We're building a powered hand for lab and medical handling, and I need the finger joint for it: one link with its own motor inside that turns the next link. Three identical ones go in a row to make a finger, so each has to plug straight onto the next with no adapter. Joint to joint is 50 mm. Keep one module within 72 mm long, 27 mm deep and 19 mm wide, and under 65 g. We need about 200 a year.

Each joint has to lift 1.2 kg hung at the next joint, counting everything further out. Call it 0.6 N m rated and 1.0 N m peak, with 75 degrees a second unloaded. It should fold from straight to at least 140 degrees toward the palm. If the power goes off, it must keep holding what it holds. The hand's controller gives 12 V at no more than 0.65 A per motor plus a 5 V logic rail, and it counts two-channel pulses. Driving to a stop at power-up to find zero is fine. Six wires per module at most, the inner links have to carry the wires of the outer ones, and nothing may sit on the gripping face.

It's used indoors and dry, with a glove over the finger. A small precision machine shop will make it: good at small turned, milled and hobbed work, but they have no thread grinder and can't clamp two parts together and bore them as one.

## Design

## What 1.2 kg on a 50 mm link asks

The worst case is the next link held level: 1.2 × 9.81 × 0.05 = 0.59 N m. That link's own weight, under 65 g at its middle, adds less than 0.02 N m, so the 0.6 N m rating is used to the full. 75 degrees/s is 12.5 rpm. A small DC motor idles near 10,000 rpm, so the ratio is close to 800:1.

Identical links mean a nose at one end and a fork at the other. The nose ends 7.5 mm beyond its joint axis, so the next link's fork floor stands 8 mm from that axis. From nose wall to fork floor this leaves 49 mm for the whole drive. Longer ends would not add to it, because the spacing is fixed.

## Holding without a brake

| Layout | Result |
|---|---|
| Motor across the joint, spur gears | Even at 19 mm wide there is no room for a 23 mm motor, let alone its gears |
| Motor lengthwise, planetary head, bevel pair | Back-drives, so it needs a brake in the same 49 mm |
| Motor lengthwise, worm on the joint | Chosen: turns the corner, gives 20:1 and locks |

The worm has one start, module 0.5 and a 7 mm pitch diameter. Its lead angle is atan(1.571 / (π × 7)) = 4.1 degrees, which locks at any friction above about 0.067. The 20-tooth wheel has a 10 mm pitch diameter, so the axes stand 8.5 mm apart.

Locking costs efficiency. At a friction of 0.16 the worm passes 29 %, so 0.6 N m needs 0.6 / (20 × 0.29) = 103 mN m at the worm.

## 39:1 in 7.3 mm

The motor is a 15 × 23 mm coreless type, 12 V and 4.5 mN m at 0.39 A. Between the worm's rear bearing and the motor's face, 7.3 mm remain.

| First stage | Result |
|---|---|
| None | 4.5 × 20 × 0.29 = 26 mN m at the joint |
| Bought two-stage planetary head | About 15 mm long, so the motor shrinks to about 15 mm and loses a third of its torque |
| Eccentric gear, 39 teeth in a fixed ring of 40 | Chosen: 39:1 in one gear plane |

Taking 60 % for this stage, the joint gets 4.5 × 39 × 0.6 × 20 × 0.29 = 0.61 N m. Idle speed is 9,800 / 780 = 12.6 rpm, or 75 degrees/s.

A tooth difference of one makes tips foul, so the teeth are stubs with shifted profiles and the throw is 0.27 mm. A floating disc with crossed notches passes the gear's rotation to the worm shaft and absorbs the orbit. The gear pushes on the eccentric with 103 / (5.85 × cos 20°) = 19 N. A 2 mm bearing in the end of the worm shaft supports the motor shaft, so most of that load stays off the motor's bearings. A counterweight balances the orbiting mass.

## Where the thrust goes

The wheel pushes the worm along its axis with 0.6 / 0.005 = 120 N, or 200 N at peak, in either direction. A flanged 5 × 11 × 3 bearing takes it both ways, its 0.8 mm flange lying in a 0.83 mm groove. The 4 × 9 × 2.5 nose bearing floats 0.2 mm off its wall. It carries about 60 N radially at rated torque, about a quarter of its static rating. The flanged bearing works harder: 200 N is about 0.7 of its static rating, more than catalogues usually advise along the axis. Before release its maker must approve this load, or a stronger bearing must replace it; its life is to be tested.

Two flats drive the worm, but toward the nose only its press fit holds it. I estimate at least 400 N of grip, to be proved by a push test.

## Nose into fork

The output shaft ends in two 4 mm squares, one in each cheek of the next link, so each cheek takes half the torque. The cheeks are 1.5 mm thick. A 6.5 mm boss inside each one lengthens the grip on the square to 4.85 mm, lead-ins included, and leaves 0.42 mm of wall at the socket's corners, less at its chamfered end; a 6 mm boss would leave 0.17 mm.

The bosses turn in 6.6 mm holes in the nose. They stand about twice as far apart as the output bearings, whose centres are only 5 mm apart, and so relieve them of side load.

Just over half a degree past straight, the cheeks' back corners meet a step on the nose. That is the homing stop. The pulse count limits the fold to 160 degrees.

## A body that opens in the middle

A one-piece body would need an opening over 11.2 mm wide in its nose to admit the wheel, and a separate carrier for the 8 mm bearing there. Two halves split through the worm axis let the meshed gears go in together. The shop bores each half alone and cuts its split face from a zero probed in the bore. A dowel aligns the nose and the end cap aligns the fork.

The 15.1 mm motor bore leaves walls of 0.95 and 1.45 mm at the split face, too thin for screws. The two rear screws therefore pass through the end cap.

The nose screw on the palm side stands 1.45 mm in from the gripping face, which sinks its 2.8 mm head by 0.05 mm; 0.1 mm further out, the head would stand proud by as much. Its hole comes within 0.31 mm of the thrust bearing's groove. That wall is enough: even at peak the flange presses on the 27.7 mm² of the groove's side with only 200 / 27.7 = 7 N/mm², and 7075-T6 yields above 400.

## Wires off the gripping face

Six wires leave the encoder through a slot into a 0.9 mm deep bay in the base's flank and end in a plug bedded in silicone. A 2.6 × 2.3 mm duct beside it carries twelve wires from two outer links. Once the finger is together they are bedded in silicone like the plug, because lacing them in would take holes that open on the gripping face. At each joint the harness crosses the base's cheek in a slack loop on the axis.

## Pieces for 200 a year

At this volume everything is cut from bar or plate.

| Piece | Material | Process |
|---|---|---|
| Housing base, cover | Aluminium 7075-T6 | Bored, milled, broached, hard anodised; drive bore and split face masked |
| End cap | Aluminium 7075-T6 | Turned, milled, anodised |
| Output shaft, worm shaft | Stainless 420 | Turned, milled, hardened, ground |
| Cross disc | Stainless 420 | Turned, notched, hardened, faces ground |
| Worm | 42CrMo4 | Turned, threaded, hardened, flanks polished |
| Worm wheel | Phosphor bronze | Turned, broached, plunge-hobbed |
| Orbit gear | 42CrMo4 | Turned, hobbed, hardened, blued |
| Ring gear | 42CrMo4 | Milled, broached, PTFE coated |
| Eccentric | 42CrMo4 | Turned on two axes, milled, blued |
| Motor plate | Stainless 304 | Laser cut, ground, drilled |

Bought: motor with encoder, six open ball bearings, plug, eight M1.6 screws and a 2 mm dowel.

## Assembly and service

1. Press the smallest bearing into the worm shaft's end, the other bearings and the worm onto the shaft, and the wheel and bearings onto the output shaft.
2. Screw the plate to the motor. Bond the eccentric, carrying its gear, to the motor shaft and lock it with the set screw.
3. Press the dowel into the base. Lower worm and wheel in together, in mesh, then add the disc and ring.
4. Drop the plug through its slot, lay the motor a few millimetres short of its place and slide it forward, turning slowly, into mesh.
5. Add the end cap and grease, then the cover with three screws at the nose and two at the fork. Bed the plug.

In a finger, each link's halves close over the squares of the link before. Opening a link therefore also parts the finger there. Its cover is held under the next link's cheek, so a finger comes apart from its outer end inward.

## Check against the brief

| Target | Verdict |
|---|---|
| 50 mm spacing, no adapter | Met |
| 72 × 27 × 19 mm | Met by the link: 65 × 24 × 17 mm. The harness loops over the cheeks add to the width; that they stay within the 2 mm left isn't shown, and they have yet to be laid out |
| Under 65 g | 55 g estimated, to be weighed |
| 0.6 N m, 1.2 kg | 0.61 N m by the sum above; thin margin, from which the glove's resistance to bending has yet to be taken off; to be tested |
| 1.0 N m peak | Needs 7.4 mN m; 0.65 A gives about 7.5. To be tested |
| 75 degrees/s unloaded | Missed narrowly: 75 at the bare motor's idle speed; grease drag takes some off, how much is to be tested. A faster winding draws more current at peak torque, where 0.65 A barely suffices. Question to the buyer: can the controller give more, or will slightly under 75 do? |
| 140 degrees of fold | Met: 160 |
| Holds with power off | Met by lead angle; to be tested under vibration |
| 12 V, 5 V, six wires | Met: two wires for the 12 V motor, four for its 5 V two-channel encoder |
| Carries the outer links' wires | The duct holds twelve; the life of the loops at the joints is to be tested |
| Nothing on the gripping face | Met as drawn: the wire bay and the duct open on the flank, and the head of the palm-side nose screw lies 0.05 mm under the face. Tolerances that keep it there must still be set for hole and head |
| 200 a year in this shop | Met: no thread grinding, no paired boring |

Weak spots still open:

- **Grease.** Run dry, at a friction of 0.24, the worm falls to 21 % and the motor would need at least 6 mN m. The bearings are open, so the glove matters. A greasing interval must be set before release.
- **Overload.** There is no clutch. I estimate that the bronze teeth yield near 1.7 N m. Wear is untested. The buyer has to say what knocks a finger must survive; if they exceed the teeth, it needs a clutch.
- **Side load.** A single module, without a neighbour's bosses in its nose, must not carry its rated load sideways. Whatever the last module turns therefore needs the same bosses.
- **Thin walls.** Only 0.45 mm remains between the wire bay and the motor bore, and 0.31 mm between a nose screw's hole and the thrust bearing's groove. The second is enough, as shown above; the wall at the bay has yet to be worked out for a squeeze on the flank.

The model that follows has the 9,800 rpm motor. I won't release it until the buyer's answer on speed has settled the motor's winding and the other points left open here are closed.

design.py (build123d, millimetres) builds the pieces and their assembly, and ends with product, the parts list, where each made piece names the folder of its shop programs. Its other words: bodies: what moves as one, the first standing still; joins: how the copies of a body hold; joints: a tree, each at 0 in the pose drawn; loops: pins that close a linkage; couples: gears, screws, belts and cables; cables: drawn only; order: each copy with the way it comes from, and how far; show: about six seconds of the product at work; stands: false if it is held, hung or bolted down; mounted: what a wall, door or bench holds; along: threaded on before the wire is fixed; planet: wheels on a carrier; part_of: the larger machine; yearly: how many are made in a year; spec: the ratings, loads, sizes and flows of such a product; drives: what moves each axis; tools: tool points with their payload; tolerances: datums, sizes and fits that matter, by piece.

FILE: design.py
"""Worm gear joint module: one powered link of a finger. Motor, 39:1 eccentric gear and 20:1 worm turn a square
shaft in the nose; the fork at the other end takes the shaft of the module before it."""
from collections import namedtuple
from math import acos, atan, cos, degrees, hypot, pi, radians, sin, sqrt, tan

from build123d import *


# Link. x runs from the output axis to the socket, y = 0 is the palm face, and the halves meet at HALF_WIDTH.
SPACING = 50
HALF_WIDTH = 8.5
DEPTH = 17.5
OVERHANG = 7.5
LOBE_R = 6.5
BACK_R, BACK_START, CORNER_R = 30, 2, 2
CHEEK, CHEEK_PLAY = 1.5, 0.15
NOSE_HALF = HALF_WIDTH - CHEEK - CHEEK_PLAY
NOSE_STEP_X = OVERHANG + CHEEK_PLAY  # the next module's cheeks swing clear of the step, and stop on it with their back corners
FORK_X = 42
BOSS_D = 6.5
BOSS_TOP = 3.55  # the bosses meet the inner rings of the module before, so the cheeks run free
SQUARE = 4

# Fits and edges
GAP = 0.1  # between what moves and what stands
PLAY = 0.03  # sliding fits
HARD_PLAY = 0.08  # between hardened faces that aren't ground
SEAT_OVER = 0.005  # k5 journals
PRESS = 0.015
LEAD_IN, EDGE = 0.3, 0.15
SMALL_R = 0.6  # the smallest inside corner

# Open ball bearings
Bearing = namedtuple("Bearing", "bore outside width flange_d flange_w", defaults=(0, 0))
OUTPUT_BEARING = Bearing(5, 8, 2)  # MR85
NOSE_BEARING = Bearing(4, 9, 2.5, 10.3, 0.6)  # F684, floats
THRUST_BEARING = Bearing(5, 11, 3, 12.5, 0.8)  # F685, takes the worm's thrust both ways
ORBIT_BEARING = Bearing(4, 7, 2)  # MR74
PILOT_BEARING = Bearing(2, 4, 1.2)  # 672, in the worm shaft's end; it carries the motor shaft and so the eccentric
BALLS = 7

# Worm: one start, right hand; its lead angle of 4.1 degrees locks the joint
PRESSURE_ANGLE = 20
WORM_MODULE = 0.5
WORM_PITCH_D = 7
WORM_D = WORM_PITCH_D + 2 * WORM_MODULE
WORM_ROOT_D, WORM_ROOT_W = 5.8, 0.4
LEAD = pi * WORM_MODULE
WORM_CHAMFER = 0.5
FRONT_HUB_D, FRONT_HUB_L = 5.2, 0.2
REAR_HUB_D, REAR_HUB_L = 5.7, 1.2
DOG_W, DOG_L = 4.2, 1
WORM_PRESS = 0.02  # this fit alone holds the worm's thrust toward the nose

# Worm wheel and output shaft
WHEEL_TEETH = 20
WHEEL_PITCH_R = WORM_MODULE * WHEEL_TEETH / 2
WHEEL_BACKLASH = 0.02
WHEEL_D, WHEEL_FACE_D = 11.2, 9.4
WHEEL_W, WHEEL_RIM_W, WHEEL_TIP_W = 3, 2.8, 1.8
WHEEL_HUB_D = 6.8
HEXAGON = 5.2
CENTRES = WHEEL_PITCH_R + WORM_PITCH_D / 2
THROAT_R = WORM_PITCH_D / 2 - WORM_MODULE
WHEEL_SECTIONS = 5
SHAFT_HALF = HALF_WIDTH - GAP
JOURNAL_END = WHEEL_W / 2 + OUTPUT_BEARING.width

# Eccentric stage: stub involute teeth, shifted so that their tips pass clear under load at any throw from 0.2 to 0.31
GEAR_MODULE = 0.3
RING_TEETH = 40
GEAR_TEETH = RING_TEETH - 1
THROW = 0.27  # with an allowance for play and bending under load
RING_D, RING_W, RING_EDGE_R = 14.4, 2, 0.4
RING_COAT = 0.015  # PTFE on all but the teeth; rim and faces are cut under size by it
RING_RIM_D, RING_T = RING_D - PLAY - 2 * RING_COAT, RING_W - GAP - 2 * RING_COAT
RING_TIP_D, RING_ROOT_D, RING_SHIFT = 11.5, 12.5, 0.3
TAB_W, TAB_TIP = 1, 7.9
GEAR_D, GEAR_SHIFT, GEAR_BACKLASH = 11.6, -0.7, 0.06
GEAR_W = 1.7
GEAR_HUB_D, GEAR_HUB_L, GEAR_LIP_D = 8.6, 0.6, 6.4
GEAR_SEAT_D = ORBIT_BEARING.outside - 2 * SEAT_OVER
GEAR_SEAT_L = GAP + ORBIT_BEARING.width

# Cross coupling: gear and worm shaft each have two lugs at the disc's rim, where they slide under the least force
LUG_W, LUG_INNER_D = 1.5, 7.8
GEAR_LUG_H, SHAFT_LUG_H = 1, 1
DISC_D, DISC_T = 10, 1
DISC_HOLE_D, DISC_NOTCH_R = 3, 3.3
COLLAR_D, COLLAR_L, FLANGE_T = 6.2, 0.1, 0.4
PILOT_SEAT_D = PILOT_BEARING.outside - 2 * SEAT_OVER
PILOT_SEAT_L = GAP + PILOT_BEARING.width
RELIEF_D, RELIEF_L = 3.3, 0.5  # clears the pilot bearing's inner ring and the motor shaft's end

# Eccentric and its counterweight
CRANK_SHOULDER_D, CRANK_SHOULDER_L = 4.8, 0.1
CRANK_NECK_D, CRANK_NECK_L = 5.4, 0.2
CRANK_HUB_D, CRANK_HUB_L = 5.6, 2.2
WEIGHT_R, WEIGHT_T, WEIGHT_ANGLE, WEIGHT_FILLET = 4.8, 1, 110, 0.8
CRANK_NECK_Z = ORBIT_BEARING.width + CRANK_SHOULDER_L
CRANK_HUB_Z = CRANK_NECK_Z + CRANK_NECK_L
CRANK_L = CRANK_HUB_Z + CRANK_HUB_L
SET_SCREW_Z = (CRANK_NECK_Z + CRANK_L) / 2

# Motor: a 15 mm coreless motor's face, with a 6 mm pilot and six M1.6 on a 10 mm circle
MOTOR_D, MOTOR_L = 15, 23  # the length is ordered as a maximum, to 0.1 under
STEP_D, STEP_L = 13, 0.7
PILOT_D, PILOT_L = 6, 0.8
MOTOR_CIRCLE_R, MOTOR_HOLES, MOTOR_HOLE_DEPTH = 5, 6, 2.8
MOTOR_SHAFT_D, MOTOR_SHAFT_L, MOTOR_FLAT, MOTOR_FLAT_L = 2, 8.3, 0.8, 2  # ordered so
MOTOR_COLLAR_D, MOTOR_COLLAR_L = 3, 0.2  # the shaft's retaining collar, which the eccentric is pushed home on
MOTOR_WALL, MOTOR_END_WALL, AIR_GAP = 0.8, 3.3, 0.3
ENCODER_D, ENCODER_L = 8, 2.3
CRANK_BORE = MOTOR_SHAFT_D + 2 * SEAT_OVER  # with room for retaining compound
PLATE_D, PLATE_T, PLATE_TOP, PLATE_CUTOUT_D = 14.8, 1.8, 2.3, 6.8
KEY_Y, KEY_W, KEY_TIP = -5.1, 2.2, 7.4  # the plate's key, from the motor's axis

# End cap: it closes the saddle, keeps the motor forward in its coupling, and is the spigot that lines up the halves at the fork
SADDLE_D = MOTOR_D + GAP  # the motor floats in heat-conducting paste, so that its shaft follows the pilot bearing
CAP_D, CAP_L = SADDLE_D - 4 * SEAT_OVER, 3.1
CAP_ROOM_W, CAP_ROOM_L = ENCODER_D + 4 * GAP, ENCODER_L + GAP  # open below, to drop over the encoder
CAP_HOLE_Y = 5.9

# Stations along the worm axis
NOSE_WALL_X = -7
THRUST_X = 5.5
RING_X = 10
MOTOR_X = 15.8
NOSE_BEARING_X = NOSE_WALL_X + 2 * GAP  # stays off the wall when the thrust bearing gives
WORM_X = NOSE_BEARING_X + NOSE_BEARING.width
WORM_L = THRUST_X - WORM_X
SHOULDER_X = THRUST_X - GAP
COLLAR_X = THRUST_X + THRUST_BEARING.width
FLANGE_FACE_X = COLLAR_X + COLLAR_L + FLANGE_T
GROOVE_X = COLLAR_X - THRUST_BEARING.flange_w - PLAY / 2
DISC_X = FLANGE_FACE_X + GAP / 2
SADDLE_X = MOTOR_X - PLATE_T
CRANK_X = MOTOR_X - PILOT_L - MOTOR_COLLAR_L - CRANK_L
GEAR_X = CRANK_X - GAP
ENCODER_X = MOTOR_X + MOTOR_L
CAP_X = FORK_X - CAP_L

# Rooms in both halves
GROOVE_D, GROOVE_W = THRUST_BEARING.flange_d + GAP, THRUST_BEARING.flange_w + PLAY
LAND_D, LAND_X = 12.8, RING_X - 0.3
NOSE_SLOT_L, NOSE_SLOT_DEPTH = 11, 5.3  # a milled slot for the F684's flange
WHEEL_ROOM_D, WHEEL_ROOM_DEPTH = 11.5, 1.8
SEAT_DEPTH = JOURNAL_END + PLAY / 2
# The next module's bosses run in the shaft holes, hard anodised and greased, with 0.05 of play after coating.
# They stand twice as far apart as the ball bearings and take a side load off them.
SHAFT_HOLE_D = BOSS_D + GAP
NOTCH_END, NOTCH_DEPTH = TAB_TIP + GAP, (TAB_W + GAP) / 2
GROOVE_MOUTHS = [(GROOVE_X + GROOVE_W / 2, side * (THRUST_BEARING.outside + GAP) / 2 - CENTRES) for side in (-1, 1)]
KEYWAY_ENDS, KEYWAY_W, KEYWAY_DEPTH = (12.8, 21.4), KEY_W + 2 * GAP, KEY_TIP + 2 * GAP  # the motor slides along it into mesh

# Fasteners: M1.6, all with a locking patch
THREAD, PITCH, CLEAR_D, RECESS_DEPTH, SET_SCREW_KEY = 1.6, 0.35, 1.7, 0.5, 0.7
PAN_HEAD, PLATE_HEAD_D = (2.8, 0.8), 2.4  # JCIS 10-70, types 3 and 1
FORK_HEAD_D, FORK_CONE_D = 3, 3.6  # ISO 7046: the head's rim, and its cone carried on to the top face
HOUSING_SCREW_L, FORK_SCREW_L, PLATE_SCREW_L, SET_SCREW_L = 10, 16, 3.5, 2
BACK_ROW_Y = -14.9
PALM_SCREW = (6.8, -1.45)  # its head lies just under the palm face
HOUSING_SCREWS = [(-2.3, BACK_ROW_Y), (3.7, BACK_ROW_Y), PALM_SCREW]
# The walls beside the motor are too thin for screws, so those that clamp the fork pass through the end cap.
FORK_SCREWS = [(CAP_X + CAP_L / 2, side * CAP_HOLE_Y - CENTRES) for side in (-1, 1)]
SPOT_FACE_D, SPOT_FACE_Z = 3.2, NOSE_HALF - PAN_HEAD[1] - GAP
TAP_DEPTH, CORE_DEPTH = 4.6, 5.6
DOWEL_AT, DOWEL_D, DOWEL_L, DOWEL_DEPTH = (0.7, BACK_ROW_Y), 2, 6, 4
PLATE_HOLES = [(side * MOTOR_CIRCLE_R * cos(radians(60)), -MOTOR_CIRCLE_R * sin(radians(60))) for side in (-1, 1)]
SUNK = 0.1  # countersunk heads, under their face
PLATE_SINK_D, FORK_SINK_D = PLATE_HEAD_D + 2 * SUNK, FORK_CONE_D + 2 * SUNK

# Cable ways, sunk in the base's flank, off the gripping face.
# The motor's lead leaves by the exit, turns in the bay and ends in its plug, which faces the hand.
WAY_R = 1.2
EXIT_ENDS, EXIT_SIDES = (36.8, 41.2), (-12.7, -9.9)  # passes the plug
BAY_ENDS, BAY_SIDES, BAY_DEPTH = (22.2, 38.7), (-16.7, -11), 0.9
BERTH_SIDES, BERTH_DEPTH = (BAY_SIDES[0], -13.9), 2.2  # takes the plug and its mate
PLUG_X, PLUG_L, PLUG_W, PLUG_H, PIN_PITCH, PIN_D = 27, 4.5, 2.5, 1.8, 0.64, 0.4
PLUG_Y = sum(BERTH_SIDES) / 2
# The duct carries the twelve wires of two outer modules, bedded in silicone, and ramps out toward both joint axes.
DUCT_ENDS, DUCT_SIDES, DUCT_DEPTH, DUCT_R = (13.5, 33.5), (-3.4, -0.8), 2.3, 6

# The motor's six wires lie in three lanes and two layers.
WIRE_D, WIRE_PITCH, WIRE_BEND_R = 0.4, 0.45, 1.25
LANE_Y, TURN_X = -11.9, 24.8

FOLD, FOLD_MAX = 55, 160
OUTPUT_ANGLE = 90 - FOLD
WHEEL_ANGLE = OUTPUT_ANGLE + 60
CRANK_ANGLE = 27.5 * 360 / RING_TEETH
FLAT_ANGLE = CRANK_ANGLE - 90
GEAR_ANGLE = CRANK_ANGLE - 14 * 360 / GEAR_TEETH
WORM_ANGLE = GEAR_ANGLE - 90
DISC_SHIFT = THROW * cos(radians(CRANK_ANGLE - WORM_ANGLE))
MESH_X = WHEEL_PITCH_R * radians((WHEEL_ANGLE - 270) % (360 / WHEEL_TEETH))
THREAD_Z = (MESH_X - WORM_X + LEAD * WORM_ANGLE / 360) % LEAD

UP = (Align.CENTER, Align.CENTER, Align.MIN)
DOWN = (Align.CENTER, Align.CENTER, Align.MAX)


def polar(r, angle):
    return (r * cos(radians(angle)), r * sin(radians(angle)))


def section(points, plane=Plane.XZ):
    """Half the section of a round piece, from (radius, height) corners."""
    with BuildSketch(plane) as half:
        with BuildLine():
            Polyline(*points, close=True)
        make_face()
    return half.sketch


def flank(module, teeth, r, shift=0, backlash=0):
    """Half the angle that an involute tooth spans at radius r."""
    involute = lambda a: tan(a) - a
    alpha = radians(PRESSURE_ANGLE)
    base_r = module * teeth / 2 * cos(alpha)
    return degrees((pi / 2 + 2 * shift * tan(alpha) - backlash / module) / teeth + involute(alpha) - involute(acos(min(1, base_r / r))))


def toothed(module, teeth, root_r, tip_r, shift=0, backlash=0, start=0, rounding=0.4):
    """The outline of a gear with a tooth at the angle start; the roots are rounded over a part of the module."""
    foot_r = root_r + rounding * module
    radii = (foot_r, (foot_r + tip_r) / 2, tip_r)
    half = [flank(module, teeth, r, shift, backlash) for r in radii]
    step = 360 / teeth
    with BuildSketch() as gear:
        with BuildLine():
            for k in range(teeth):
                at = start + k * step
                for side in (-1, 1):
                    ThreePointArc(*[polar(r, at + side * h) for r, h in zip(radii, half)])
                ThreePointArc(polar(tip_r, at - half[2]), polar(tip_r, at), polar(tip_r, at + half[2]))
                ThreePointArc(polar(foot_r, at + half[0]), polar(root_r, at + step / 2), polar(foot_r, at + step - half[0]))
        make_face()
    return gear.sketch


def link_outline():
    """The link seen along its joint axes; both ends are alike."""
    corner_x = CORNER_R - OVERHANG
    back = Vector(BACK_START, BACK_R - DEPTH)
    corner = Vector(corner_x, back.Y - sqrt((BACK_R - CORNER_R) ** 2 - (BACK_START - corner_x) ** 2))
    blend = back + (corner - back).normalized() * BACK_R
    with BuildSketch() as plan:
        with BuildLine():
            for end, way in ((0, 1), (SPACING, -1)):
                at = lambda x, y: (end + way * x, y)
                Polyline(at(-LOBE_R, 0), at(-OVERHANG, 0), at(-OVERHANG, corner.Y))
                RadiusArc(at(-OVERHANG, corner.Y), at(blend.X, blend.Y), -way * CORNER_R)
                RadiusArc(at(blend.X, blend.Y), at(BACK_START, -DEPTH), -way * BACK_R)
                ThreePointArc(at(-LOBE_R, 0), at(0, LOBE_R), at(LOBE_R, 0))
            Line((BACK_START, -DEPTH), (SPACING - BACK_START, -DEPTH))
            Line((LOBE_R, 0), (SPACING - LOBE_R, 0))
        make_face()
    return plan.sketch


def half_shell(dowel_hole):
    """What base and cover share, below the split face at z = 0."""
    bores = [(NOSE_BEARING.outside, NOSE_WALL_X, SHOULDER_X), (THRUST_BEARING.outside, SHOULDER_X, LAND_X), (GROOVE_D, GROOVE_X, GROOVE_X + GROOVE_W),
             (LAND_D, LAND_X, SADDLE_X), (RING_D, RING_X, RING_X + RING_W), (SADDLE_D, SADDLE_X, FORK_X)]
    seat_r, hole_r = OUTPUT_BEARING.outside / 2, SHAFT_HOLE_D / 2
    with BuildPart() as shell:
        extrude(link_outline(), -HALF_WIDTH, dir=(0, 0, 1))
        with Locations((NOSE_STEP_X, 0, -NOSE_HALF)):
            Box(SPACING, SPACING, HALF_WIDTH, align=(Align.MAX, Align.CENTER, Align.MAX), mode=Mode.SUBTRACT)
        with Locations((FORK_X, 0, CHEEK - HALF_WIDTH)):
            Box(SPACING, SPACING, HALF_WIDTH, align=(Align.MIN, Align.CENTER, Align.MIN), mode=Mode.SUBTRACT)
        # Boss and socket
        with Locations((SPACING, 0, -BOSS_TOP)):
            Cylinder(BOSS_D / 2, HALF_WIDTH - BOSS_TOP, align=DOWN)
        chamfer(shell.edges(Select.LAST).sort_by(Axis.Z)[-1], LEAD_IN)
        with Locations((SPACING, 0, -BOSS_TOP)):
            Box(SQUARE, SQUARE, HALF_WIDTH, align=DOWN, mode=Mode.SUBTRACT)
            Cone(SQUARE / 2 - LEAD_IN, SQUARE / 2 + LEAD_IN, 2 * LEAD_IN, align=DOWN, mode=Mode.SUBTRACT)
        # Line bore for worm, eccentric stage and motor
        for d, start, end in bores:
            with BuildSketch(Plane.YZ.offset(start)):
                with Locations((-CENTRES, 0)):
                    Circle(d / 2)
            extrude(amount=end - start, mode=Mode.SUBTRACT)
        with BuildSketch():
            with Locations((NOSE_WALL_X + SMALL_R, -CENTRES)):
                SlotOverall(NOSE_SLOT_L, 2 * SMALL_R, rotation=90)
        extrude(amount=-NOSE_SLOT_DEPTH, mode=Mode.SUBTRACT)
        with BuildSketch():
            with Locations((RING_X + RING_W / 2, -CENTRES)):
                RectangleRounded(RING_W, 2 * NOTCH_END, SMALL_R)
        extrude(amount=-NOTCH_DEPTH, mode=Mode.SUBTRACT)
        # Lead-ins for the thrust bearing's flange
        with Locations(*GROOVE_MOUTHS):
            Cone(0, GROOVE_W / 2 + LEAD_IN, GROOVE_W / 2 + LEAD_IN, align=DOWN, mode=Mode.SUBTRACT)
        # Wheel room, bearing seat and the hole that takes the next module's boss
        revolve(section([(0, 0), (WHEEL_ROOM_D / 2, 0), (WHEEL_ROOM_D / 2, -WHEEL_ROOM_DEPTH), (seat_r + LEAD_IN, -WHEEL_ROOM_DEPTH), (seat_r, -WHEEL_ROOM_DEPTH - LEAD_IN),
                         (seat_r, -SEAT_DEPTH), (hole_r, -SEAT_DEPTH), (hole_r, LEAD_IN - NOSE_HALF), (hole_r + LEAD_IN, -NOSE_HALF), (0, -NOSE_HALF)]), Axis.Z, mode=Mode.SUBTRACT)
        with Locations(DOWEL_AT):
            CounterSinkHole(dowel_hole / 2, DOWEL_D / 2 + LEAD_IN, DOWEL_DEPTH, 90)
    return shell.part


def cable_way(ends, sides):
    with BuildSketch(Plane.XY.offset(-HALF_WIDTH)) as way:
        with Locations((ends[0], sides[0])):
            RectangleRounded(ends[1] - ends[0], sides[1] - sides[0], WAY_R, align=Align.MIN)
    return way.sketch


def make_housing_base():
    with BuildPart() as base:
        add(half_shell(DOWEL_D))
        with Locations(*HOUSING_SCREWS):
            Hole(THREAD / 2, TAP_DEPTH)
            Hole((THREAD - PITCH) / 2, CORE_DEPTH)
        with Locations(*FORK_SCREWS):
            Hole(THREAD / 2, HALF_WIDTH)
        with BuildSketch():
            with Locations((sum(KEYWAY_ENDS) / 2, KEY_Y - CENTRES)):
                SlotOverall(KEYWAY_ENDS[1] - KEYWAY_ENDS[0], KEYWAY_W)
        extrude(amount=-KEYWAY_DEPTH, mode=Mode.SUBTRACT)
        # Exit, bay and berth for the motor's lead
        for ends, sides, depth in ((EXIT_ENDS, EXIT_SIDES, HALF_WIDTH), (BAY_ENDS, BAY_SIDES, BAY_DEPTH), (BAY_ENDS, BERTH_SIDES, BERTH_DEPTH)):
            extrude(cable_way(ends, sides), depth, dir=(0, 0, 1), mode=Mode.SUBTRACT)
        # Duct for the outer modules' leads
        with BuildSketch(Plane.XZ.offset(-DUCT_SIDES[1])):
            with Locations((sum(DUCT_ENDS) / 2, DUCT_DEPTH - HALF_WIDTH - DUCT_R)):
                SlotCenterToCenter(DUCT_ENDS[1] - DUCT_ENDS[0], 2 * DUCT_R)
        extrude(amount=DUCT_SIDES[1] - DUCT_SIDES[0], mode=Mode.SUBTRACT)
    return base.part


def make_housing_cover():  # the base's mirror image
    with BuildPart() as cover:
        add(mirror(half_shell(DOWEL_D + PLAY), Plane.XY, mode=Mode.PRIVATE))
        with Locations(*[(x, y, SPOT_FACE_Z) for x, y in HOUSING_SCREWS]):
            Hole(CLEAR_D / 2, HALF_WIDTH)
        # The heads lie under the next module's cheek; the spot face at the palm side is open.
        with BuildSketch(Plane.XY.offset(SPOT_FACE_Z)):
            with Locations(*HOUSING_SCREWS[:-1]):
                Circle(SPOT_FACE_D / 2)
            SlotCenterPoint((PALM_SCREW[0], PALM_SCREW[1] / 2), PALM_SCREW, SPOT_FACE_D)
        extrude(amount=HALF_WIDTH, dir=(0, 0, 1), mode=Mode.SUBTRACT)
        with Locations(*[(x, y, HALF_WIDTH) for x, y in FORK_SCREWS]):
            CounterSinkHole(CLEAR_D / 2, FORK_SINK_D / 2, HALF_WIDTH, 90)
    return cover.part


def make_output_shaft():
    r = (OUTPUT_BEARING.bore + SEAT_OVER) / 2
    with BuildPart() as shaft:
        Cylinder(r, 2 * SHAFT_HALF)
        with BuildSketch(Plane.XY.offset(JOURNAL_END), Plane.XY.offset(-SHAFT_HALF)):
            Circle(2 * r)
            Rectangle(SQUARE - PLAY, SQUARE - PLAY, mode=Mode.SUBTRACT)
        extrude(amount=SHAFT_HALF - JOURNAL_END, mode=Mode.SUBTRACT)
        ends = shaft.edges().group_by(Axis.Z)
        chamfer(ends[0] + ends[-1], LEAD_IN)
        with BuildSketch():
            RegularPolygon((HEXAGON + PRESS) / 2, 6, major_radius=False)
        extrude(amount=WHEEL_W / 2, both=True)
    return shaft.part


def wheel_profile():
    """The upper half of the wheel's blank as (radius, height), from the hub to where the throat begins."""
    throat = sqrt(THROAT_R ** 2 - (CENTRES - WHEEL_D / 2) ** 2)
    return [(WHEEL_HUB_D / 2, WHEEL_W / 2), (WHEEL_HUB_D / 2 + (WHEEL_W - WHEEL_RIM_W) / 2, WHEEL_RIM_W / 2), (WHEEL_FACE_D / 2, WHEEL_RIM_W / 2), (WHEEL_D / 2, WHEEL_TIP_W / 2), (WHEEL_D / 2, throat)]


def throat_shift(z):
    """How far the worm stands back from the wheel at a height z off its middle, in modules."""
    return (hypot(WORM_PITCH_D / 2, z) - WORM_PITCH_D / 2) / WORM_MODULE


def wheel_teeth():
    """Plunge-hobbed teeth: they follow the worm's lead and wrap round it, so that each flank touches along a line."""
    with BuildPart() as teeth:
        for k in range(WHEEL_SECTIONS):
            z = WHEEL_W * (k / (WHEEL_SECTIONS - 1) - 0.5)
            shift, twist = throat_shift(z), degrees(atan(2 * z / WORM_PITCH_D) / WHEEL_TEETH)
            with BuildSketch(Plane.XY.offset(z)):
                add(toothed(WORM_MODULE, WHEEL_TEETH, WHEEL_PITCH_R + (shift - 1.25) * WORM_MODULE, WHEEL_D / 2 + GAP / 2, shift, WHEEL_BACKLASH), rotation=twist)
        loft()
    return teeth.part


def make_worm_wheel():
    upper = wheel_profile()
    lower = [(r, -z) for r, z in upper]
    teeth = wheel_teeth()
    with BuildPart() as wheel:
        with BuildSketch(Plane.XZ):
            with BuildLine():
                Polyline(*lower[::-1], (0, -WHEEL_W / 2), (0, WHEEL_W / 2), *upper)
                ThreePointArc(upper[-1], (CENTRES - THROAT_R, 0), lower[-1])
            make_face()
        revolve(axis=Axis.Z)
        add(teeth, mode=Mode.INTERSECT)
        with BuildSketch():
            RegularPolygon(HEXAGON / 2, 6, major_radius=False)
        extrude(amount=WHEEL_W, both=True, mode=Mode.SUBTRACT)
        with Locations(Plane.XY.offset(WHEEL_W / 2), Plane.YX.offset(WHEEL_W / 2)):
            Cone(HEXAGON / 2 - EDGE, HEXAGON / 2 + EDGE, 2 * EDGE, align=DOWN, mode=Mode.SUBTRACT)
    return wheel.part


def make_worm():  # the flanks are polished after hardening, not thread-ground
    r, root, bore = WORM_D / 2, WORM_ROOT_D / 2, NOSE_BEARING.bore / 2
    front, rear = FRONT_HUB_L, WORM_L - REAR_HUB_L
    mouth = WORM_ROOT_W / 2 + (r + GAP - root) * tan(radians(PRESSURE_ANGLE))
    groove = section([(root, -WORM_ROOT_W / 2), (r + GAP, -mouth), (r + GAP, mouth), (root, WORM_ROOT_W / 2)])
    turn = sweep(groove, Helix(LEAD, LEAD, root), is_frenet=True)
    with BuildPart() as worm:
        revolve(section([(bore + EDGE, 0), (FRONT_HUB_D / 2, 0), (FRONT_HUB_D / 2, front), (r - WORM_CHAMFER, front), (r, front + WORM_CHAMFER), (r, rear - WORM_CHAMFER),
                         (r - WORM_CHAMFER, rear), (REAR_HUB_D / 2, rear), (REAR_HUB_D / 2, WORM_L), (bore, WORM_L), (bore, EDGE)]), Axis.Z)
        for k in range(-2, round(WORM_L / LEAD)):
            with Locations((0, 0, THREAD_Z + k * LEAD)):
                add(turn, mode=Mode.SUBTRACT)
        with Locations((0, 0, WORM_L)):
            Box(WORM_D, DOG_W, DOG_L + GAP, align=DOWN, mode=Mode.SUBTRACT)
    return worm.part


def worm_shaft_steps():
    """Diameter and end of each step, from the nose: nose journal, worm seat, thrust journal, collar, flange."""
    collar = COLLAR_X - NOSE_BEARING_X
    return [(NOSE_BEARING.bore + SEAT_OVER, NOSE_BEARING.width), (NOSE_BEARING.bore + WORM_PRESS, THRUST_X - DOG_L - NOSE_BEARING_X), (THRUST_BEARING.bore + SEAT_OVER, collar),
            (COLLAR_D, collar + COLLAR_L), (DISC_D, collar + COLLAR_L + FLANGE_T)]


def lug_pair(height):
    """Two lugs for the cross disc, on the x axis, with a lead-in on their flanks."""
    half = (LUG_W - HARD_PLAY) / 2
    with BuildPart() as lugs:
        Cylinder(DISC_D / 2, height, align=UP)
        Cylinder(LUG_INNER_D / 2, height, align=UP, mode=Mode.SUBTRACT)
        flanks = section([(-half, 0), (half, 0), (half, height - EDGE), (half - EDGE, height), (EDGE - half, height), (-half, height - EDGE)], Plane.YZ)
        extrude(flanks, DISC_D, both=True, mode=Mode.INTERSECT)
    return lugs.part


def make_worm_shaft():
    steps = worm_shaft_steps()
    dog, face = steps[1][1], steps[-1][1]
    seat, floor = PILOT_SEAT_D / 2, face - PILOT_SEAT_L
    lugs = lug_pair(SHAFT_LUG_H)
    with BuildPart() as shaft:
        start = 0
        for d, end in steps:
            with Locations((0, 0, start)):
                Cylinder(d / 2, end - start, align=UP)
            start = end
        rims = shaft.edges().filter_by(GeomType.CIRCLE)
        chamfer([rims.filter_by_position(Axis.Z, z - EDGE, z + EDGE).sort_by(SortBy.RADIUS)[-1] for z in (0, dog)], LEAD_IN)
        # Two flats drive the worm
        with BuildSketch(Plane.XY.offset(dog)):
            Circle(COLLAR_D)
            Rectangle(3 * COLLAR_D, DOG_W - HARD_PLAY, mode=Mode.SUBTRACT)
        extrude(amount=DOG_L, mode=Mode.SUBTRACT)
        with Locations((0, 0, face)):
            add(lugs)
        # Seat for the pilot bearing
        revolve(section([(0, face), (seat + LEAD_IN, face), (seat, face - LEAD_IN), (seat, floor), (RELIEF_D / 2, floor), (RELIEF_D / 2, floor - RELIEF_L), (0, floor - RELIEF_L)]),
                Axis.Z, mode=Mode.SUBTRACT)
    return shaft.part


def disc_outline():
    """Two notches for the gear's lugs, across them two for the shaft's, and a hole for the motor shaft."""
    with BuildSketch() as disc:
        Circle(DISC_D / 2)
        Circle(DISC_HOLE_D / 2, mode=Mode.SUBTRACT)
        with PolarLocations(DISC_NOTCH_R + DISC_D / 2, 4):
            SlotCenterToCenter(DISC_D, LUG_W, mode=Mode.SUBTRACT)
    return disc.sketch


def make_cross_disc():
    with BuildPart() as disc:
        extrude(disc_outline(), DISC_T)
    return disc.part


def make_orbit_gear():
    seat, floor, back = GEAR_SEAT_D / 2, GEAR_SEAT_L, GEAR_W + GEAR_HUB_L
    lugs = lug_pair(GEAR_LUG_H)
    with BuildPart() as gear:
        extrude(toothed(GEAR_MODULE, GEAR_TEETH, GEAR_MODULE * (GEAR_TEETH / 2 + GEAR_SHIFT - 1.25), GEAR_D / 2, GEAR_SHIFT, GEAR_BACKLASH), GEAR_W, dir=(0, 0, 1))
        Cylinder(GEAR_HUB_D / 2, back, align=UP)
        add(lugs, rotation=(180, 0, 0))
        revolve(section([(0, 0), (seat + LEAD_IN, 0), (seat, LEAD_IN), (seat, floor), (GEAR_LIP_D / 2, floor), (GEAR_LIP_D / 2, back), (0, back)]), Axis.Z, mode=Mode.SUBTRACT)
    return gear.part


def ring_outline():
    """The rim with its two round tabs; their roots are relieved to clear the housing's edges."""
    r, tab_r = RING_RIM_D / 2, TAB_W / 2
    tab = Vector(TAB_TIP - tab_r, 0)
    relief = tab + (0, tab_r + SMALL_R)
    # A wide arc leads from the relief back to the rim.
    blend_r = r / 2
    reach, near, far = relief.length, r - blend_r, blend_r + SMALL_R
    angle = degrees(acos(relief.X / reach) + acos((reach ** 2 + near ** 2 - far ** 2) / (2 * reach * near)))
    blend = Vector(polar(near, angle))
    corners = [tab + (0, tab_r), blend + (relief - blend).normalized() * blend_r, Vector(polar(r, angle))]
    with BuildSketch() as rim:
        with BuildLine():
            for sx in (1, -1):
                for sy in (1, -1):
                    a, b, c = [(sx * p.X, sy * p.Y) for p in corners]
                    RadiusArc(a, b, sx * sy * SMALL_R)
                    RadiusArc(b, c, -sx * sy * blend_r)
                ThreePointArc((sx * tab.X, tab_r), (sx * TAB_TIP, 0), (sx * tab.X, -tab_r))
                ThreePointArc((corners[2].X, sx * corners[2].Y), (0, sx * r), (-corners[2].X, sx * corners[2].Y))
        make_face()
    return rim.sketch


def ring_teeth():
    return toothed(GEAR_MODULE, RING_TEETH, RING_TIP_D / 2, RING_ROOT_D / 2, RING_SHIFT, start=180 / RING_TEETH, rounding=0)


def make_ring_gear():
    with BuildPart() as ring:
        extrude(ring_outline(), RING_T, dir=(0, 0, 1))
        faces = ring.edges().group_by(Axis.Z)
        fillet(faces[0] + faces[-1], RING_EDGE_R)
        extrude(ring_teeth(), RING_W, dir=(0, 0, 1), mode=Mode.SUBTRACT)
    return ring.part


def weight_outline():
    """The hub and, opposite the throw, the sector that balances the orbit gear."""
    with BuildSketch() as weight:
        with BuildLine():
            rim = CenterArc((0, 0), WEIGHT_R, 180 - WEIGHT_ANGLE / 2, WEIGHT_ANGLE)
            Polyline(rim @ 0, (0, 0), rim @ 1)
        make_face()
        Circle(CRANK_HUB_D / 2)
        fillet([v for v in weight.vertices() if v.X < 0 and Vector(v).length < WEIGHT_R - 1], WEIGHT_FILLET)
    return weight.sketch


def make_eccentric():
    with BuildPart() as crank:
        with Locations((THROW, 0, 0)):
            Cylinder((ORBIT_BEARING.bore + SEAT_OVER) / 2, ORBIT_BEARING.width, align=UP)
        chamfer(crank.edges().sort_by(Axis.Z)[0], LEAD_IN)
        with Locations((THROW, 0, ORBIT_BEARING.width)):
            Cylinder(CRANK_SHOULDER_D / 2, CRANK_SHOULDER_L, align=UP)
        with Locations((THROW, 0, CRANK_NECK_Z)):
            Cylinder(CRANK_NECK_D / 2, CRANK_NECK_L, align=UP)
        with Locations((0, 0, CRANK_HUB_Z)):
            Cylinder(CRANK_HUB_D / 2, CRANK_HUB_L, align=UP)
        with BuildSketch(Plane.XY.offset(CRANK_HUB_Z)):
            add(weight_outline())
        extrude(amount=WEIGHT_T)
        with Locations((0, 0, CRANK_L)):
            CounterSinkHole(CRANK_BORE / 2, CRANK_BORE / 2 + LEAD_IN, CRANK_L, 90)
        with BuildSketch(Plane.XZ):
            with Locations((0, SET_SCREW_Z)):
                Circle(THREAD / 2)
        extrude(amount=CRANK_HUB_D, mode=Mode.SUBTRACT)
    return crank.part


def plate_outline():
    """A segment that stops on the saddle's shoulder, with a key that takes the motor's torque."""
    with BuildSketch() as plate:
        Circle(PLATE_D / 2)
        with Locations((KEY_Y, 0)):
            RectangleRounded(KEY_W, KEY_TIP, SMALL_R, align=(Align.CENTER, Align.MAX))
        with Locations((0, -PLATE_TOP)):
            Rectangle(2 * PLATE_D, PLATE_D, align=(Align.CENTER, Align.MIN), mode=Mode.SUBTRACT)
        Circle(PLATE_CUTOUT_D / 2, mode=Mode.SUBTRACT)
    return plate.sketch


def make_motor_plate():
    with BuildPart() as plate:
        extrude(plate_outline(), PLATE_T)
        with Locations(Plane.YX):
            with Locations(*[(y, x) for x, y in PLATE_HOLES]):
                CounterSinkHole(CLEAR_D / 2, PLATE_SINK_D / 2, PLATE_T, 90)
    return plate.part


def make_end_cap():
    with BuildPart() as cap:
        Cylinder(CAP_D / 2, CAP_L, align=UP)
        chamfer(cap.edges().sort_by(Axis.Z)[0], EDGE)
        with BuildSketch():
            SlotCenterPoint((0, -CAP_D / 2), (0, 0), CAP_ROOM_W)
        extrude(amount=CAP_ROOM_L, mode=Mode.SUBTRACT)
        with BuildSketch(Plane.XZ):
            with Locations(*[(side * CAP_HOLE_Y, CAP_L / 2) for side in (-1, 1)]):
                Circle(CLEAR_D / 2)
        extrude(amount=CAP_D, both=True, mode=Mode.SUBTRACT)
    return cap.part


# Bought parts

def bearing_rings(bore, outside, width, flange_d=0, flange_w=0):
    """The inner ring, and the outer ring with cage and balls, of an open ball bearing; a flange lies at z = 0."""
    depth, path = (outside - bore) / 2, (outside + bore) / 4
    ring_t, ball_r = 0.27 * depth, 0.3 * depth
    with BuildPart() as inner:
        Cylinder(bore / 2 + ring_t, width, align=UP)
        with Locations((0, 0, width / 2)):
            Torus(path, ball_r + 0.01, mode=Mode.SUBTRACT)
            Cylinder(bore / 2, width, mode=Mode.SUBTRACT)
    with BuildPart() as outer:
        Cylinder(outside / 2, width, align=UP)
        if flange_d:
            Cylinder(flange_d / 2, flange_w, align=UP)
        with Locations((0, 0, width / 2)):
            Cylinder(outside / 2 - ring_t, width, mode=Mode.SUBTRACT)
            Cylinder(path + ball_r / 2, ball_r)
            Cylinder(path - ball_r / 2, ball_r, mode=Mode.SUBTRACT)
            with PolarLocations(path, BALLS):
                Sphere(ball_r, rotation=(0, 0, 180))
    return inner.part, outer.part


def make_motor():
    r, bore = MOTOR_D / 2, MOTOR_SHAFT_D / 2
    with BuildPart() as motor:
        revolve(section([(bore, -PILOT_L), (PILOT_D / 2, -PILOT_L), (PILOT_D / 2, 0), (STEP_D / 2, 0), (STEP_D / 2, STEP_L), (r, STEP_L),
                         (r, MOTOR_L), (bore, MOTOR_L), (bore, MOTOR_L - MOTOR_END_WALL), (r - MOTOR_WALL, MOTOR_L - MOTOR_END_WALL),
                         (r - MOTOR_WALL, MOTOR_END_WALL), (bore, MOTOR_END_WALL)]), Axis.Z)
        with PolarLocations(MOTOR_CIRCLE_R, MOTOR_HOLES):
            Cylinder(THREAD / 2, MOTOR_HOLE_DEPTH, align=UP, mode=Mode.SUBTRACT)
            Cone(THREAD / 2 + EDGE, THREAD / 2 - EDGE, 2 * EDGE, align=UP, mode=Mode.SUBTRACT)
    return motor.part


def make_rotor():  # shaft, winding and encoder magnet
    with BuildPart() as rotor:
        with Locations((0, 0, -MOTOR_SHAFT_L)):
            Cylinder(MOTOR_SHAFT_D / 2 - SEAT_OVER, MOTOR_SHAFT_L + MOTOR_L + ENCODER_L / 2, align=UP)
        chamfer(rotor.edges().sort_by(Axis.Z)[0], LEAD_IN)
        with Locations((MOTOR_FLAT, 0, CRANK_X + SET_SCREW_Z - MOTOR_X)):
            Box(MOTOR_SHAFT_D, MOTOR_SHAFT_D, MOTOR_FLAT_L, align=(Align.MIN, Align.CENTER, Align.CENTER), mode=Mode.SUBTRACT)
        with Locations((0, 0, -PILOT_L - MOTOR_COLLAR_L)):
            Cylinder(MOTOR_COLLAR_D / 2, MOTOR_COLLAR_L - PLAY, align=UP)
        with Locations((0, 0, MOTOR_L / 2)):
            Cylinder(MOTOR_D / 2 - MOTOR_WALL - AIR_GAP, MOTOR_L - 2 * MOTOR_END_WALL - GAP)
        with Locations((0, 0, MOTOR_L + ENCODER_L / 2)):
            Cylinder(ENCODER_D / 4, ENCODER_L / 3, align=DOWN)
    return rotor.part


def make_encoder():  # square below, where the motor's six wires leave
    with BuildPart() as encoder:
        Cylinder(ENCODER_D / 2, ENCODER_L, align=UP)
        Box(ENCODER_D, ENCODER_D / 2, ENCODER_L, align=(Align.CENTER, Align.MAX, Align.MIN))
        Cylinder(ENCODER_D / 2 - MOTOR_WALL, ENCODER_L / 2 + AIR_GAP, align=UP, mode=Mode.SUBTRACT)
    return encoder.part


def make_plug():  # two rows of three contacts, keyed by a cut corner
    with BuildPart() as plug:
        Box(PLUG_L, PLUG_W, PLUG_H, align=(Align.MIN, Align.CENTER, Align.MAX))
        chamfer(plug.edges().filter_by(Axis.X).group_by(Axis.Z)[0].sort_by(Axis.Y)[0], LEAD_IN)
        with BuildSketch(Plane.YZ.offset(PLUG_L)):
            with Locations((0, -PLUG_H / 2)):
                with GridLocations(PIN_PITCH, PIN_PITCH, 3, 2):
                    Circle(PIN_D / 2)
        extrude(amount=-PLUG_L / 2, mode=Mode.SUBTRACT)
    return plug.part


def precision_screw(length, head, top):
    """head: the corners of its section, from the axis to the shank; top: where the cross recess begins."""
    with BuildPart() as screw:
        revolve(section([*head, (THREAD / 2, EDGE - length), (THREAD / 2 - EDGE, -length), (0, -length)]), Axis.Z)
        with Locations((0, 0, top)):
            with PolarLocations(0, 2, 0, 180):
                Box(PLATE_HEAD_D / 2, PLATE_HEAD_D / 8, RECESS_DEPTH, align=DOWN, mode=Mode.SUBTRACT)
    return screw.part


def countersunk_screw(length, head_d):
    return precision_screw(length, [(0, 0), (head_d / 2, 0), (THREAD / 2, (THREAD - head_d) / 2)], 0)


def make_housing_screw():
    r, height = PAN_HEAD[0] / 2, PAN_HEAD[1]
    crown = height / 3
    return precision_screw(HOUSING_SCREW_L, [(0, height), (r - crown, height), (r, height - crown), (r, 0), (THREAD / 2, 0)], height)


def make_fork_screw():
    r, rim, height = FORK_HEAD_D / 2, (FORK_CONE_D - FORK_HEAD_D) / 2, (FORK_CONE_D - THREAD) / 2
    return precision_screw(FORK_SCREW_L, [(0, 0), (r, 0), (r, -rim), (THREAD / 2, -height)], 0)


def make_plate_screw():
    return countersunk_screw(PLATE_SCREW_L, PLATE_HEAD_D)


def make_set_screw():
    with BuildPart() as screw:
        Cylinder(THREAD / 2, SET_SCREW_L, align=DOWN)
        chamfer(screw.edges().sort_by(Axis.Z)[0], PITCH)
        with BuildSketch():
            RegularPolygon(SET_SCREW_KEY / 2, 6, major_radius=False)
        extrude(amount=-THREAD / 2, mode=Mode.SUBTRACT)
    return screw.part


def make_dowel():
    with BuildPart() as dowel:
        Cylinder(DOWEL_D / 2, DOWEL_L, align=UP)
        chamfer(dowel.edges().filter_by(GeomType.CIRCLE), DOWEL_D / 10)
    return dowel.part


def on_train(x, angle=0):
    """A place on the worm axis: the piece's z runs toward the motor, and its x is turned up from the palm side by angle."""
    return Location(Plane((x, -CENTRES, HALF_WIDTH), (0, 1, 0), (1, 0, 0))) * Rot(Z=angle)


def on_throw(x, angle=0):
    return on_train(x) * Pos(*polar(THROW, CRANK_ANGLE)) * Rot(Z=angle)


def on_output(z, angle=0):
    return Pos(0, 0, HALF_WIDTH + z) * Rot(Z=angle)

if __name__ == "__main__":
    output_inner, output_outer = bearing_rings(*OUTPUT_BEARING)
    nose_inner, nose_outer = bearing_rings(*NOSE_BEARING)
    thrust_inner, thrust_outer = bearing_rings(*THRUST_BEARING)
    orbit_inner, orbit_outer = bearing_rings(*ORBIT_BEARING)
    pilot_inner, pilot_outer = bearing_rings(*PILOT_BEARING)
    housing_screw, fork_screw, plate_screw = make_housing_screw(), make_fork_screw(), make_plate_screw()
    crank = on_train(CRANK_X, CRANK_ANGLE)
    turned = Rot(X=180)
    assembly = Compound(children=[
        on_output(0) * make_housing_base(),  # Housing base-1
        on_output(0) * make_housing_cover(),  # Housing cover-1
        on_output(0, OUTPUT_ANGLE) * make_output_shaft(),  # Output shaft-1
        on_output(0, WHEEL_ANGLE) * make_worm_wheel(),  # Worm wheel-1
        *[on_output(z) * output_inner for z in (-JOURNAL_END, WHEEL_W / 2)],  # Output bearing inner
        *[on_output(z) * output_outer for z in (-JOURNAL_END, WHEEL_W / 2)],  # Output bearing outer
        on_train(NOSE_BEARING_X, WORM_ANGLE) * make_worm_shaft(),  # Worm shaft-1
        on_train(WORM_X, WORM_ANGLE) * make_worm(),  # Worm-1
        on_train(NOSE_BEARING_X) * nose_inner,  # Nose bearing inner-1
        on_train(NOSE_BEARING_X) * nose_outer,  # Nose bearing outer-1
        on_train(COLLAR_X) * turned * thrust_inner,  # Thrust bearing inner-1
        on_train(COLLAR_X) * turned * thrust_outer,  # Thrust bearing outer-1
        on_train(FLANGE_FACE_X - PILOT_SEAT_L) * pilot_inner,  # Pilot bearing inner-1
        on_train(FLANGE_FACE_X - PILOT_SEAT_L) * pilot_outer,  # Pilot bearing outer-1
        on_train(DISC_X, WORM_ANGLE) * Pos(X=DISC_SHIFT) * make_cross_disc(),  # Cross disc-1
        on_throw(GEAR_X, GEAR_ANGLE) * make_orbit_gear(),  # Orbit gear-1
        on_train(RING_X + (RING_W - RING_T) / 2) * make_ring_gear(),  # Ring gear-1
        on_throw(CRANK_X) * orbit_inner,  # Orbit bearing inner-1
        on_throw(CRANK_X) * orbit_outer,  # Orbit bearing outer-1
        crank * make_eccentric(),  # Eccentric-1
        crank * Pos(0, -MOTOR_FLAT - SET_SCREW_L, SET_SCREW_Z) * Rot(X=90) * make_set_screw(),  # Set screw-1
        on_train(MOTOR_X) * make_motor(),  # Motor-1
        on_train(MOTOR_X, FLAT_ANGLE) * make_rotor(),  # Motor rotor-1
        on_train(ENCODER_X) * make_encoder(),  # Encoder-1
        on_train(SADDLE_X) * make_motor_plate(),  # Motor plate-1
        *[on_train(SADDLE_X) * Pos(x, y, SUNK) * turned * plate_screw for x, y in PLATE_HOLES],  # Plate screw
        on_train(CAP_X) * make_end_cap(),  # End cap-1
        Pos(PLUG_X, PLUG_Y, BERTH_DEPTH) * make_plug(),  # Plug-1
        Pos(*DOWEL_AT, HALF_WIDTH - DOWEL_L / 2) * make_dowel(),  # Dowel-1
        *[Pos(x, y, HALF_WIDTH + SPOT_FACE_Z) * housing_screw for x, y in HOUSING_SCREWS],  # Housing screw
        *[Pos(x, y, 2 * HALF_WIDTH - SUNK) * fork_screw for x, y in FORK_SCREWS],  # Fork screw
    ])


def bearing(name, kind, grams):
    return {f"{name} {ring}": {"bought": kind, "material": "bearing steel 100Cr6", "finish": "#5c5c62 steel", "grams": round(grams * share, 2)} for ring, share in (("inner", 0.35), ("outer", 0.65))}


def screw(kind, length, head_d=THREAD):
    """head_d: that of a countersunk head, which counts in the length."""
    return {"bought": f"{kind} M1.6x{length}, cross recess, nylon patch", "material": "stainless steel 304", "finish": "stainless steel",
            "threads": [{"male": True, "d": THREAD, "pitch": PITCH, "from": [0, 0, (THREAD - head_d) / 2], "to": [0, 0, -length]}]}


def wire(name, colour, lane, layer):
    """One wire: down from the encoder through the exit, along the bay, and round into the plug's tail."""
    y, z = LANE_Y + lane * WIRE_PITCH, BAY_DEPTH - (layer + 0.5) * WIRE_PITCH
    bend = WIRE_BEND_R + layer * WIRE_PITCH
    x, back = ENCODER_X + bend - WIRE_D / 2, PLUG_Y - lane * WIRE_PITCH
    tail = (PLUG_X, back, BERTH_DEPTH - PLUG_H / 2 + (0.5 - layer) * WIRE_PITCH)
    way = [((x, y, HALF_WIDTH - ENCODER_D / 2), [0, 0, -1]), ((x, y, z + bend), [0, 0, -1]), ((x - bend, y, z), BACK), ((TURN_X, y, z), BACK),
           ((TURN_X - (y - back) / 2, (y + back) / 2, z), [0, -1, 0]), ((TURN_X, back, z), X), (tail, X)]
    return {"name": name, "d": WIRE_D, "finish": f"{colour} plastic", "through": [["link", list(at), along] for at, along in way]}


MOTOR = "coreless DC motor 15 x 23, neodymium magnet, graphite brushes, ball bearings, suppressed, with two-channel magnetic encoder, 12 V 3 W, 4.5 mNm, 9800 rpm"
X, Z = [1, 0, 0], [0, 0, 1]
BACK = [-1, 0, 0]
WORM_AXIS = [0, -CENTRES, HALF_WIDTH]
ORBIT_AXIS = list(on_throw(DISC_X + DISC_T / 2).position)

product = {
    "name": "Worm gear joint module, 50 mm joint spacing",
    "yearly": 200,
    "part_of": "powered finger",
    "stands": False,
    "mounted": ["Housing base-1"],
    "pieces": {
        "Housing base": {"folder": "housing_base", "material": "aluminium 7075-T6", "finish": "aluminium",
                         "threads": [{"male": False, "d": THREAD, "pitch": PITCH, "from": [x, y, 0], "to": [x, y, -TAP_DEPTH]} for x, y in HOUSING_SCREWS]
                         + [{"male": False, "d": THREAD, "pitch": PITCH, "from": [x, y, -HALF_WIDTH], "to": [x, y, -sqrt((SADDLE_D / 2) ** 2 - CAP_HOLE_Y ** 2)]} for x, y in FORK_SCREWS]},
        "Housing cover": {"folder": "housing_cover", "material": "aluminium 7075-T6", "finish": "aluminium"},
        "Output shaft": {"folder": "output_shaft", "material": "stainless steel 420", "finish": "#9a94ec tempered steel"},
        "Worm wheel": {"folder": "worm_wheel", "material": "phosphor bronze", "finish": "#e6b820 bronze"},  # hard-drawn bar
        "Worm shaft": {"folder": "worm_shaft", "material": "stainless steel 420", "finish": "#4632a0 tempered steel"},
        "Worm": {"folder": "worm", "material": "alloy steel 42CrMo4", "finish": "blackened steel"},
        "Cross disc": {"folder": "cross_disc", "material": "stainless steel 420", "finish": "stainless steel"},
        "Orbit gear": {"folder": "orbit_gear", "material": "alloy steel 42CrMo4", "finish": "#34309c blued steel"},
        "Ring gear": {"folder": "ring_gear", "material": "alloy steel 42CrMo4", "finish": "#d01a14 ptfe"},
        "Eccentric": {"folder": "eccentric", "material": "alloy steel 42CrMo4", "finish": "#4238c0 blued steel"},
        "Motor plate": {"folder": "motor_plate", "material": "stainless steel 304", "finish": "stainless steel"},
        "End cap": {"folder": "end_cap", "material": "aluminium 7075-T6", "finish": "#8c8a94 anodised aluminium"},
        "Motor": {"bought": MOTOR, "material": "steel", "finish": "#8c8a94 paint", "grams": 14,
                  "threads": [{"male": False, "d": THREAD, "pitch": PITCH, "from": [*polar(MOTOR_CIRCLE_R, a), 0], "to": [*polar(MOTOR_CIRCLE_R, a), MOTOR_HOLE_DEPTH]} for a in range(0, 360, 360 // MOTOR_HOLES)]},
        "Motor rotor": {"bought": MOTOR, "material": "steel", "finish": "copper", "grams": 4},
        "Encoder": {"bought": MOTOR, "material": "PBT-GF30", "finish": "black plastic", "grams": 0.2},
        "Plug": {"bought": "polarised nano plug PZN-06, wire to wire, six poles of 1 A, crimped on the motor's lead", "material": "PBT-GF30", "finish": "black plastic", "grams": 0.05},
        **bearing("Output bearing", "ball bearing MR85, open, 5 x 8 x 2", 0.25),
        **bearing("Nose bearing", "flanged ball bearing F684, open, 4 x 9 x 2.5", 0.7),
        **bearing("Thrust bearing", "flanged ball bearing F685, open, 5 x 11 x 3", 1.3),
        **bearing("Orbit bearing", "ball bearing MR74, open, 4 x 7 x 2, clearance MC5", 0.25),  # both its rings are pressed
        **bearing("Pilot bearing", "ball bearing 672, open, 2 x 4 x 1.2, clearance MC5", 0.05),  # its outer ring is pressed; the load turns with the inner ring, which is a slip fit
        "Housing screw": screw("pan head precision screw JCIS 10-70", HOUSING_SCREW_L),
        "Fork screw": screw("countersunk screw ISO 7046", FORK_SCREW_L, FORK_CONE_D),
        "Plate screw": screw("countersunk precision screw JCIS 10-70", PLATE_SCREW_L, PLATE_HEAD_D),
        "Set screw": {"bought": f"set screw ISO 4026 M1.6x{SET_SCREW_L}, hexagon socket, adhesive locking patch", "material": "steel", "finish": "blackened steel",
                      "threads": [{"male": True, "d": THREAD, "pitch": PITCH, "from": [0, 0, 0], "to": [0, 0, -SET_SCREW_L]}]},
        "Dowel": {"bought": f"ISO2338 {DOWEL_D}x{DOWEL_L}"},
    },
    "bodies": {
        "link": ["Housing base-1"],
        "output": ["Output shaft-1", "Worm wheel-1", "Output bearing inner-1", "Output bearing inner-2"],
        "worm": ["Worm shaft-1", "Worm-1", "Nose bearing inner-1", "Thrust bearing inner-1", "Pilot bearing outer-1"],
        "disc": ["Cross disc-1"],
        "orbit gear": ["Orbit gear-1", "Orbit bearing outer-1"],
        "rotor": ["Motor rotor-1", "Eccentric-1", "Set screw-1", "Orbit bearing inner-1", "Pilot bearing inner-1"],
    },
    "joins": [
        ["Worm wheel-1", "Output shaft-1", "press"],
        ["Output bearing inner-1", "Output shaft-1", "press"],
        ["Output bearing inner-2", "Output shaft-1", "press"],
        ["Worm-1", "Worm shaft-1", "press"],
        ["Nose bearing inner-1", "Worm shaft-1", "press"],
        ["Thrust bearing inner-1", "Worm shaft-1", "press"],
        ["Pilot bearing outer-1", "Worm shaft-1", "press"],
        ["Orbit bearing outer-1", "Orbit gear-1", "press"],
        ["Orbit bearing inner-1", "Eccentric-1", "press"],
        ["Eccentric-1", "Motor rotor-1", "glue"],  # retaining compound, so that the hub can't rock on its set screw
        ["Dowel-1", "Housing base-1", "press"],  # m6 in H7, a transition fit; the two blind holes keep it
        ["Plug-1", "Housing base-1", "glue"],  # mated, then bedded in neutral silicone, which relieves the wires, seals the exit and peels off for a change
    ],
    # A module alone turns all round. In a chain J1 runs from straight, half a degree before the next module's cheeks meet the nose's step, to folded.
    "joints": [
        {"name": "J1", "type": "hinge", "on": "link", "moves": "output", "at": [0, 0, HALF_WIDTH], "axis": [0, 0, -1], "range": [-FOLD, FOLD_MAX - FOLD]},
        {"name": "worm", "type": "hinge", "on": "link", "moves": "worm", "at": WORM_AXIS, "axis": X},
        {"name": "rotor", "type": "hinge", "on": "link", "moves": "rotor", "at": [MOTOR_X, -CENTRES, HALF_WIDTH], "axis": X},
        {"name": "orbit", "type": "hinge", "on": "rotor", "moves": "orbit gear", "at": ORBIT_AXIS, "axis": X},
        {"name": "cross slide", "type": "slide", "on": "worm", "moves": "disc", "at": [DISC_X, -CENTRES, HALF_WIDTH], "axis": [0, *polar(1, WORM_ANGLE)], "range": [-THROW - DISC_SHIFT, THROW - DISC_SHIFT]},
    ],
    "loops": [{"between": ["disc", "orbit gear"], "type": "slot", "at": ORBIT_AXIS, "axis": X, "along": [0, *polar(1, GEAR_ANGLE)]}],
    "couples": [
        {"follows": "worm", "drive": "J1", "ratio": WHEEL_TEETH, "between": ["Worm-1", "Worm wheel-1"]},
        {"follows": "rotor", "drive": "worm", "ratio": -GEAR_TEETH, "between": ["Orbit gear-1", "Cross disc-1"]},  # the ring's mesh makes this ratio and the disc only passes it on
        {"follows": "orbit", "drive": "rotor", "ratio": -RING_TEETH / GEAR_TEETH, "between": ["Orbit gear-1", "Ring gear-1"], "planet": True},
    ],
    # The driver's current limit is set on test so that the joint stalls at the peak torque. The speed is the idle one.
    # The pilot bearing takes most of the load on the eccentric off the motor's own bearings.
    "drives": [{"joint": "J1", "by": ["Motor-1", "Motor rotor-1"], "rated": 0.6, "peak": 1.0, "speed": 75}],
    # The load acts at the next module's joint, and asks 0.59 N m when that link is level.
    "tools": [{"on": "Output shaft-1", "at": [*polar(SPACING, 180 - FOLD), HALF_WIDTH], "payload_kg": 1.2}],
    # The hand's controller holds driver, fuses and stop switch. The finger's harness brings six wires to each module's plug: it lies in the ducts
    # of the modules before, and crosses each joint over the cheek in a slack loop on the axis, where folding only twists it.
    # 12 V, 0.39 A rated and 0.65 A at most: the controller's bridge driver, fused at 1 A and cut by its stop switch; red and black wires, motor.
    # The controller guards the winding by ending a stall after 2 s.
    # 5 V, 15 mA: the controller's logic rail; orange and blue wires, encoder.
    # Encoder channels A and B: white and yellow wires, the controller's counter. The worm holds the joint, so there is no brake.
    # At power-up the joint homes against its straight stop, at a tenth of its speed and with 0.1 A; the count then limits the fold.
    "cables": [
        wire("motor plus", "red", -1, 0),
        wire("encoder 5 V", "orange", 0, 0),
        wire("encoder A", "white", 1, 0),
        wire("motor minus", "black", -1, 1),
        wire("encoder 0 V", "blue", 0, 1),
        wire("encoder B", "yellow", 1, 1),
    ],
    "order": [
        {"group": "planet", "steps": [
            {"put": ["Orbit gear-1"]},
            {"put": ["Orbit bearing inner-1", "Orbit bearing outer-1"], "from": BACK, "travel": 6},
            {"put": ["Eccentric-1"], "from": X, "travel": 6},
        ]},
        {"group": "worm set", "steps": [
            {"put": ["Worm shaft-1"]},
            {"put": ["Pilot bearing inner-1", "Pilot bearing outer-1"], "from": X, "travel": 5},
            {"put": ["Thrust bearing inner-1", "Thrust bearing outer-1"], "from": BACK, "travel": 18},
            {"put": ["Worm-1"], "from": BACK, "travel": 15},
            {"put": ["Nose bearing inner-1", "Nose bearing outer-1"], "from": BACK, "travel": 5},
        ]},
        {"group": "motor set", "steps": [
            {"put": ["Motor-1", "Motor rotor-1", "Encoder-1"]},
            {"put": ["Motor plate-1"], "from": BACK, "travel": 12},
            {"put": ["Plate screw-1", "Plate screw-2"], "from": BACK, "travel": 12},
            {"put": ["@planet"], "from": BACK, "travel": 10},
            {"put": ["Set screw-1"], "from": [0, *polar(1, FLAT_ANGLE)], "travel": 8},
        ]},
        {"group": "output set", "steps": [
            {"put": ["Output shaft-1"]},
            {"put": ["Worm wheel-1"], "from": Z, "travel": 12},
            {"put": ["Output bearing inner-1", "Output bearing outer-1"], "from": [0, 0, -1], "travel": 9},
            {"put": ["Output bearing inner-2", "Output bearing outer-2"], "from": Z, "travel": 9},
        ]},
        # The wheel wraps the worm, so the two sets go down in mesh, one in each gripper.
        {"group": "worm stage", "steps": [
            {"put": ["@worm set"]},
            {"put": ["@output set"], "from": [0, 1, 0], "travel": 10},
        ]},
        {"put": ["Housing base-1"]},
        {"put": ["Dowel-1"], "from": Z, "travel": 8},
        {"put": ["@worm stage"], "from": Z, "travel": 20},
        {"put": ["Cross disc-1"], "path": [[1.2, 0, 0], [0, 0, 14]]},
        {"put": ["Ring gear-1"], "from": Z, "travel": 16},
        # The plug is dropped through the exit; the motor is laid in short of its place and slides into mesh, turning slowly.
        {"put": ["@motor set"], "path": [[3, 0, 0], [0, 0, 0.7], [1.6, 0, 0], [0, 0, 18]]},
        {"put": ["End cap-1"], "from": Z, "travel": 18},
        {"put": ["Housing cover-1"], "from": Z, "travel": 12},
        {"put": ["Housing screw-1", "Housing screw-2", "Housing screw-3"], "from": Z, "travel": 14},
        {"put": ["Fork screw-1", "Fork screw-2"], "from": Z, "travel": 20},
        {"put": ["Plug-1"], "from": [0, 0, -1], "travel": 5},
    ],
    "show": [
        {"move": {"J1": -1.4}, "seconds": 1.2, "steady": True},
        {"move": {"J1": -FOLD}, "seconds": 0.8, "steady": True},
        {"move": {"J1": FOLD_MAX - FOLD}, "seconds": 2.4, "steady": True},
        {"move": {"J1": 0}, "seconds": 1.6, "steady": True},
    ],
    # The ring's seat and the throw set the eccentric stage's mesh.
    "tolerances": {
        **{half: {"features": [{"at": [RING_X + RING_W / 2, -CENTRES, side * RING_D / 2], "size": "JS7"}]} for half, side in (("Housing base", -1), ("Housing cover", 1))},
        "Ring gear": {"features": [{"at": [0, RING_RIM_D / 2, RING_T / 2], "size": "js7"}]},
        "Eccentric": {"features": [{"at": [0, 0, SET_SCREW_Z], "d": CRANK_BORE, "size": "H7", "position": 0.02}]},
    },
    "spec": {
        "size": [SPACING + 2 * OVERHANG, DEPTH + LOBE_R, 2 * HALF_WIDTH],
        "grams": 55,
        "volts": 12, "watts": 5,
        "loads": [{"joint": "J1", "newton_metres": 0.6}],
    },
}
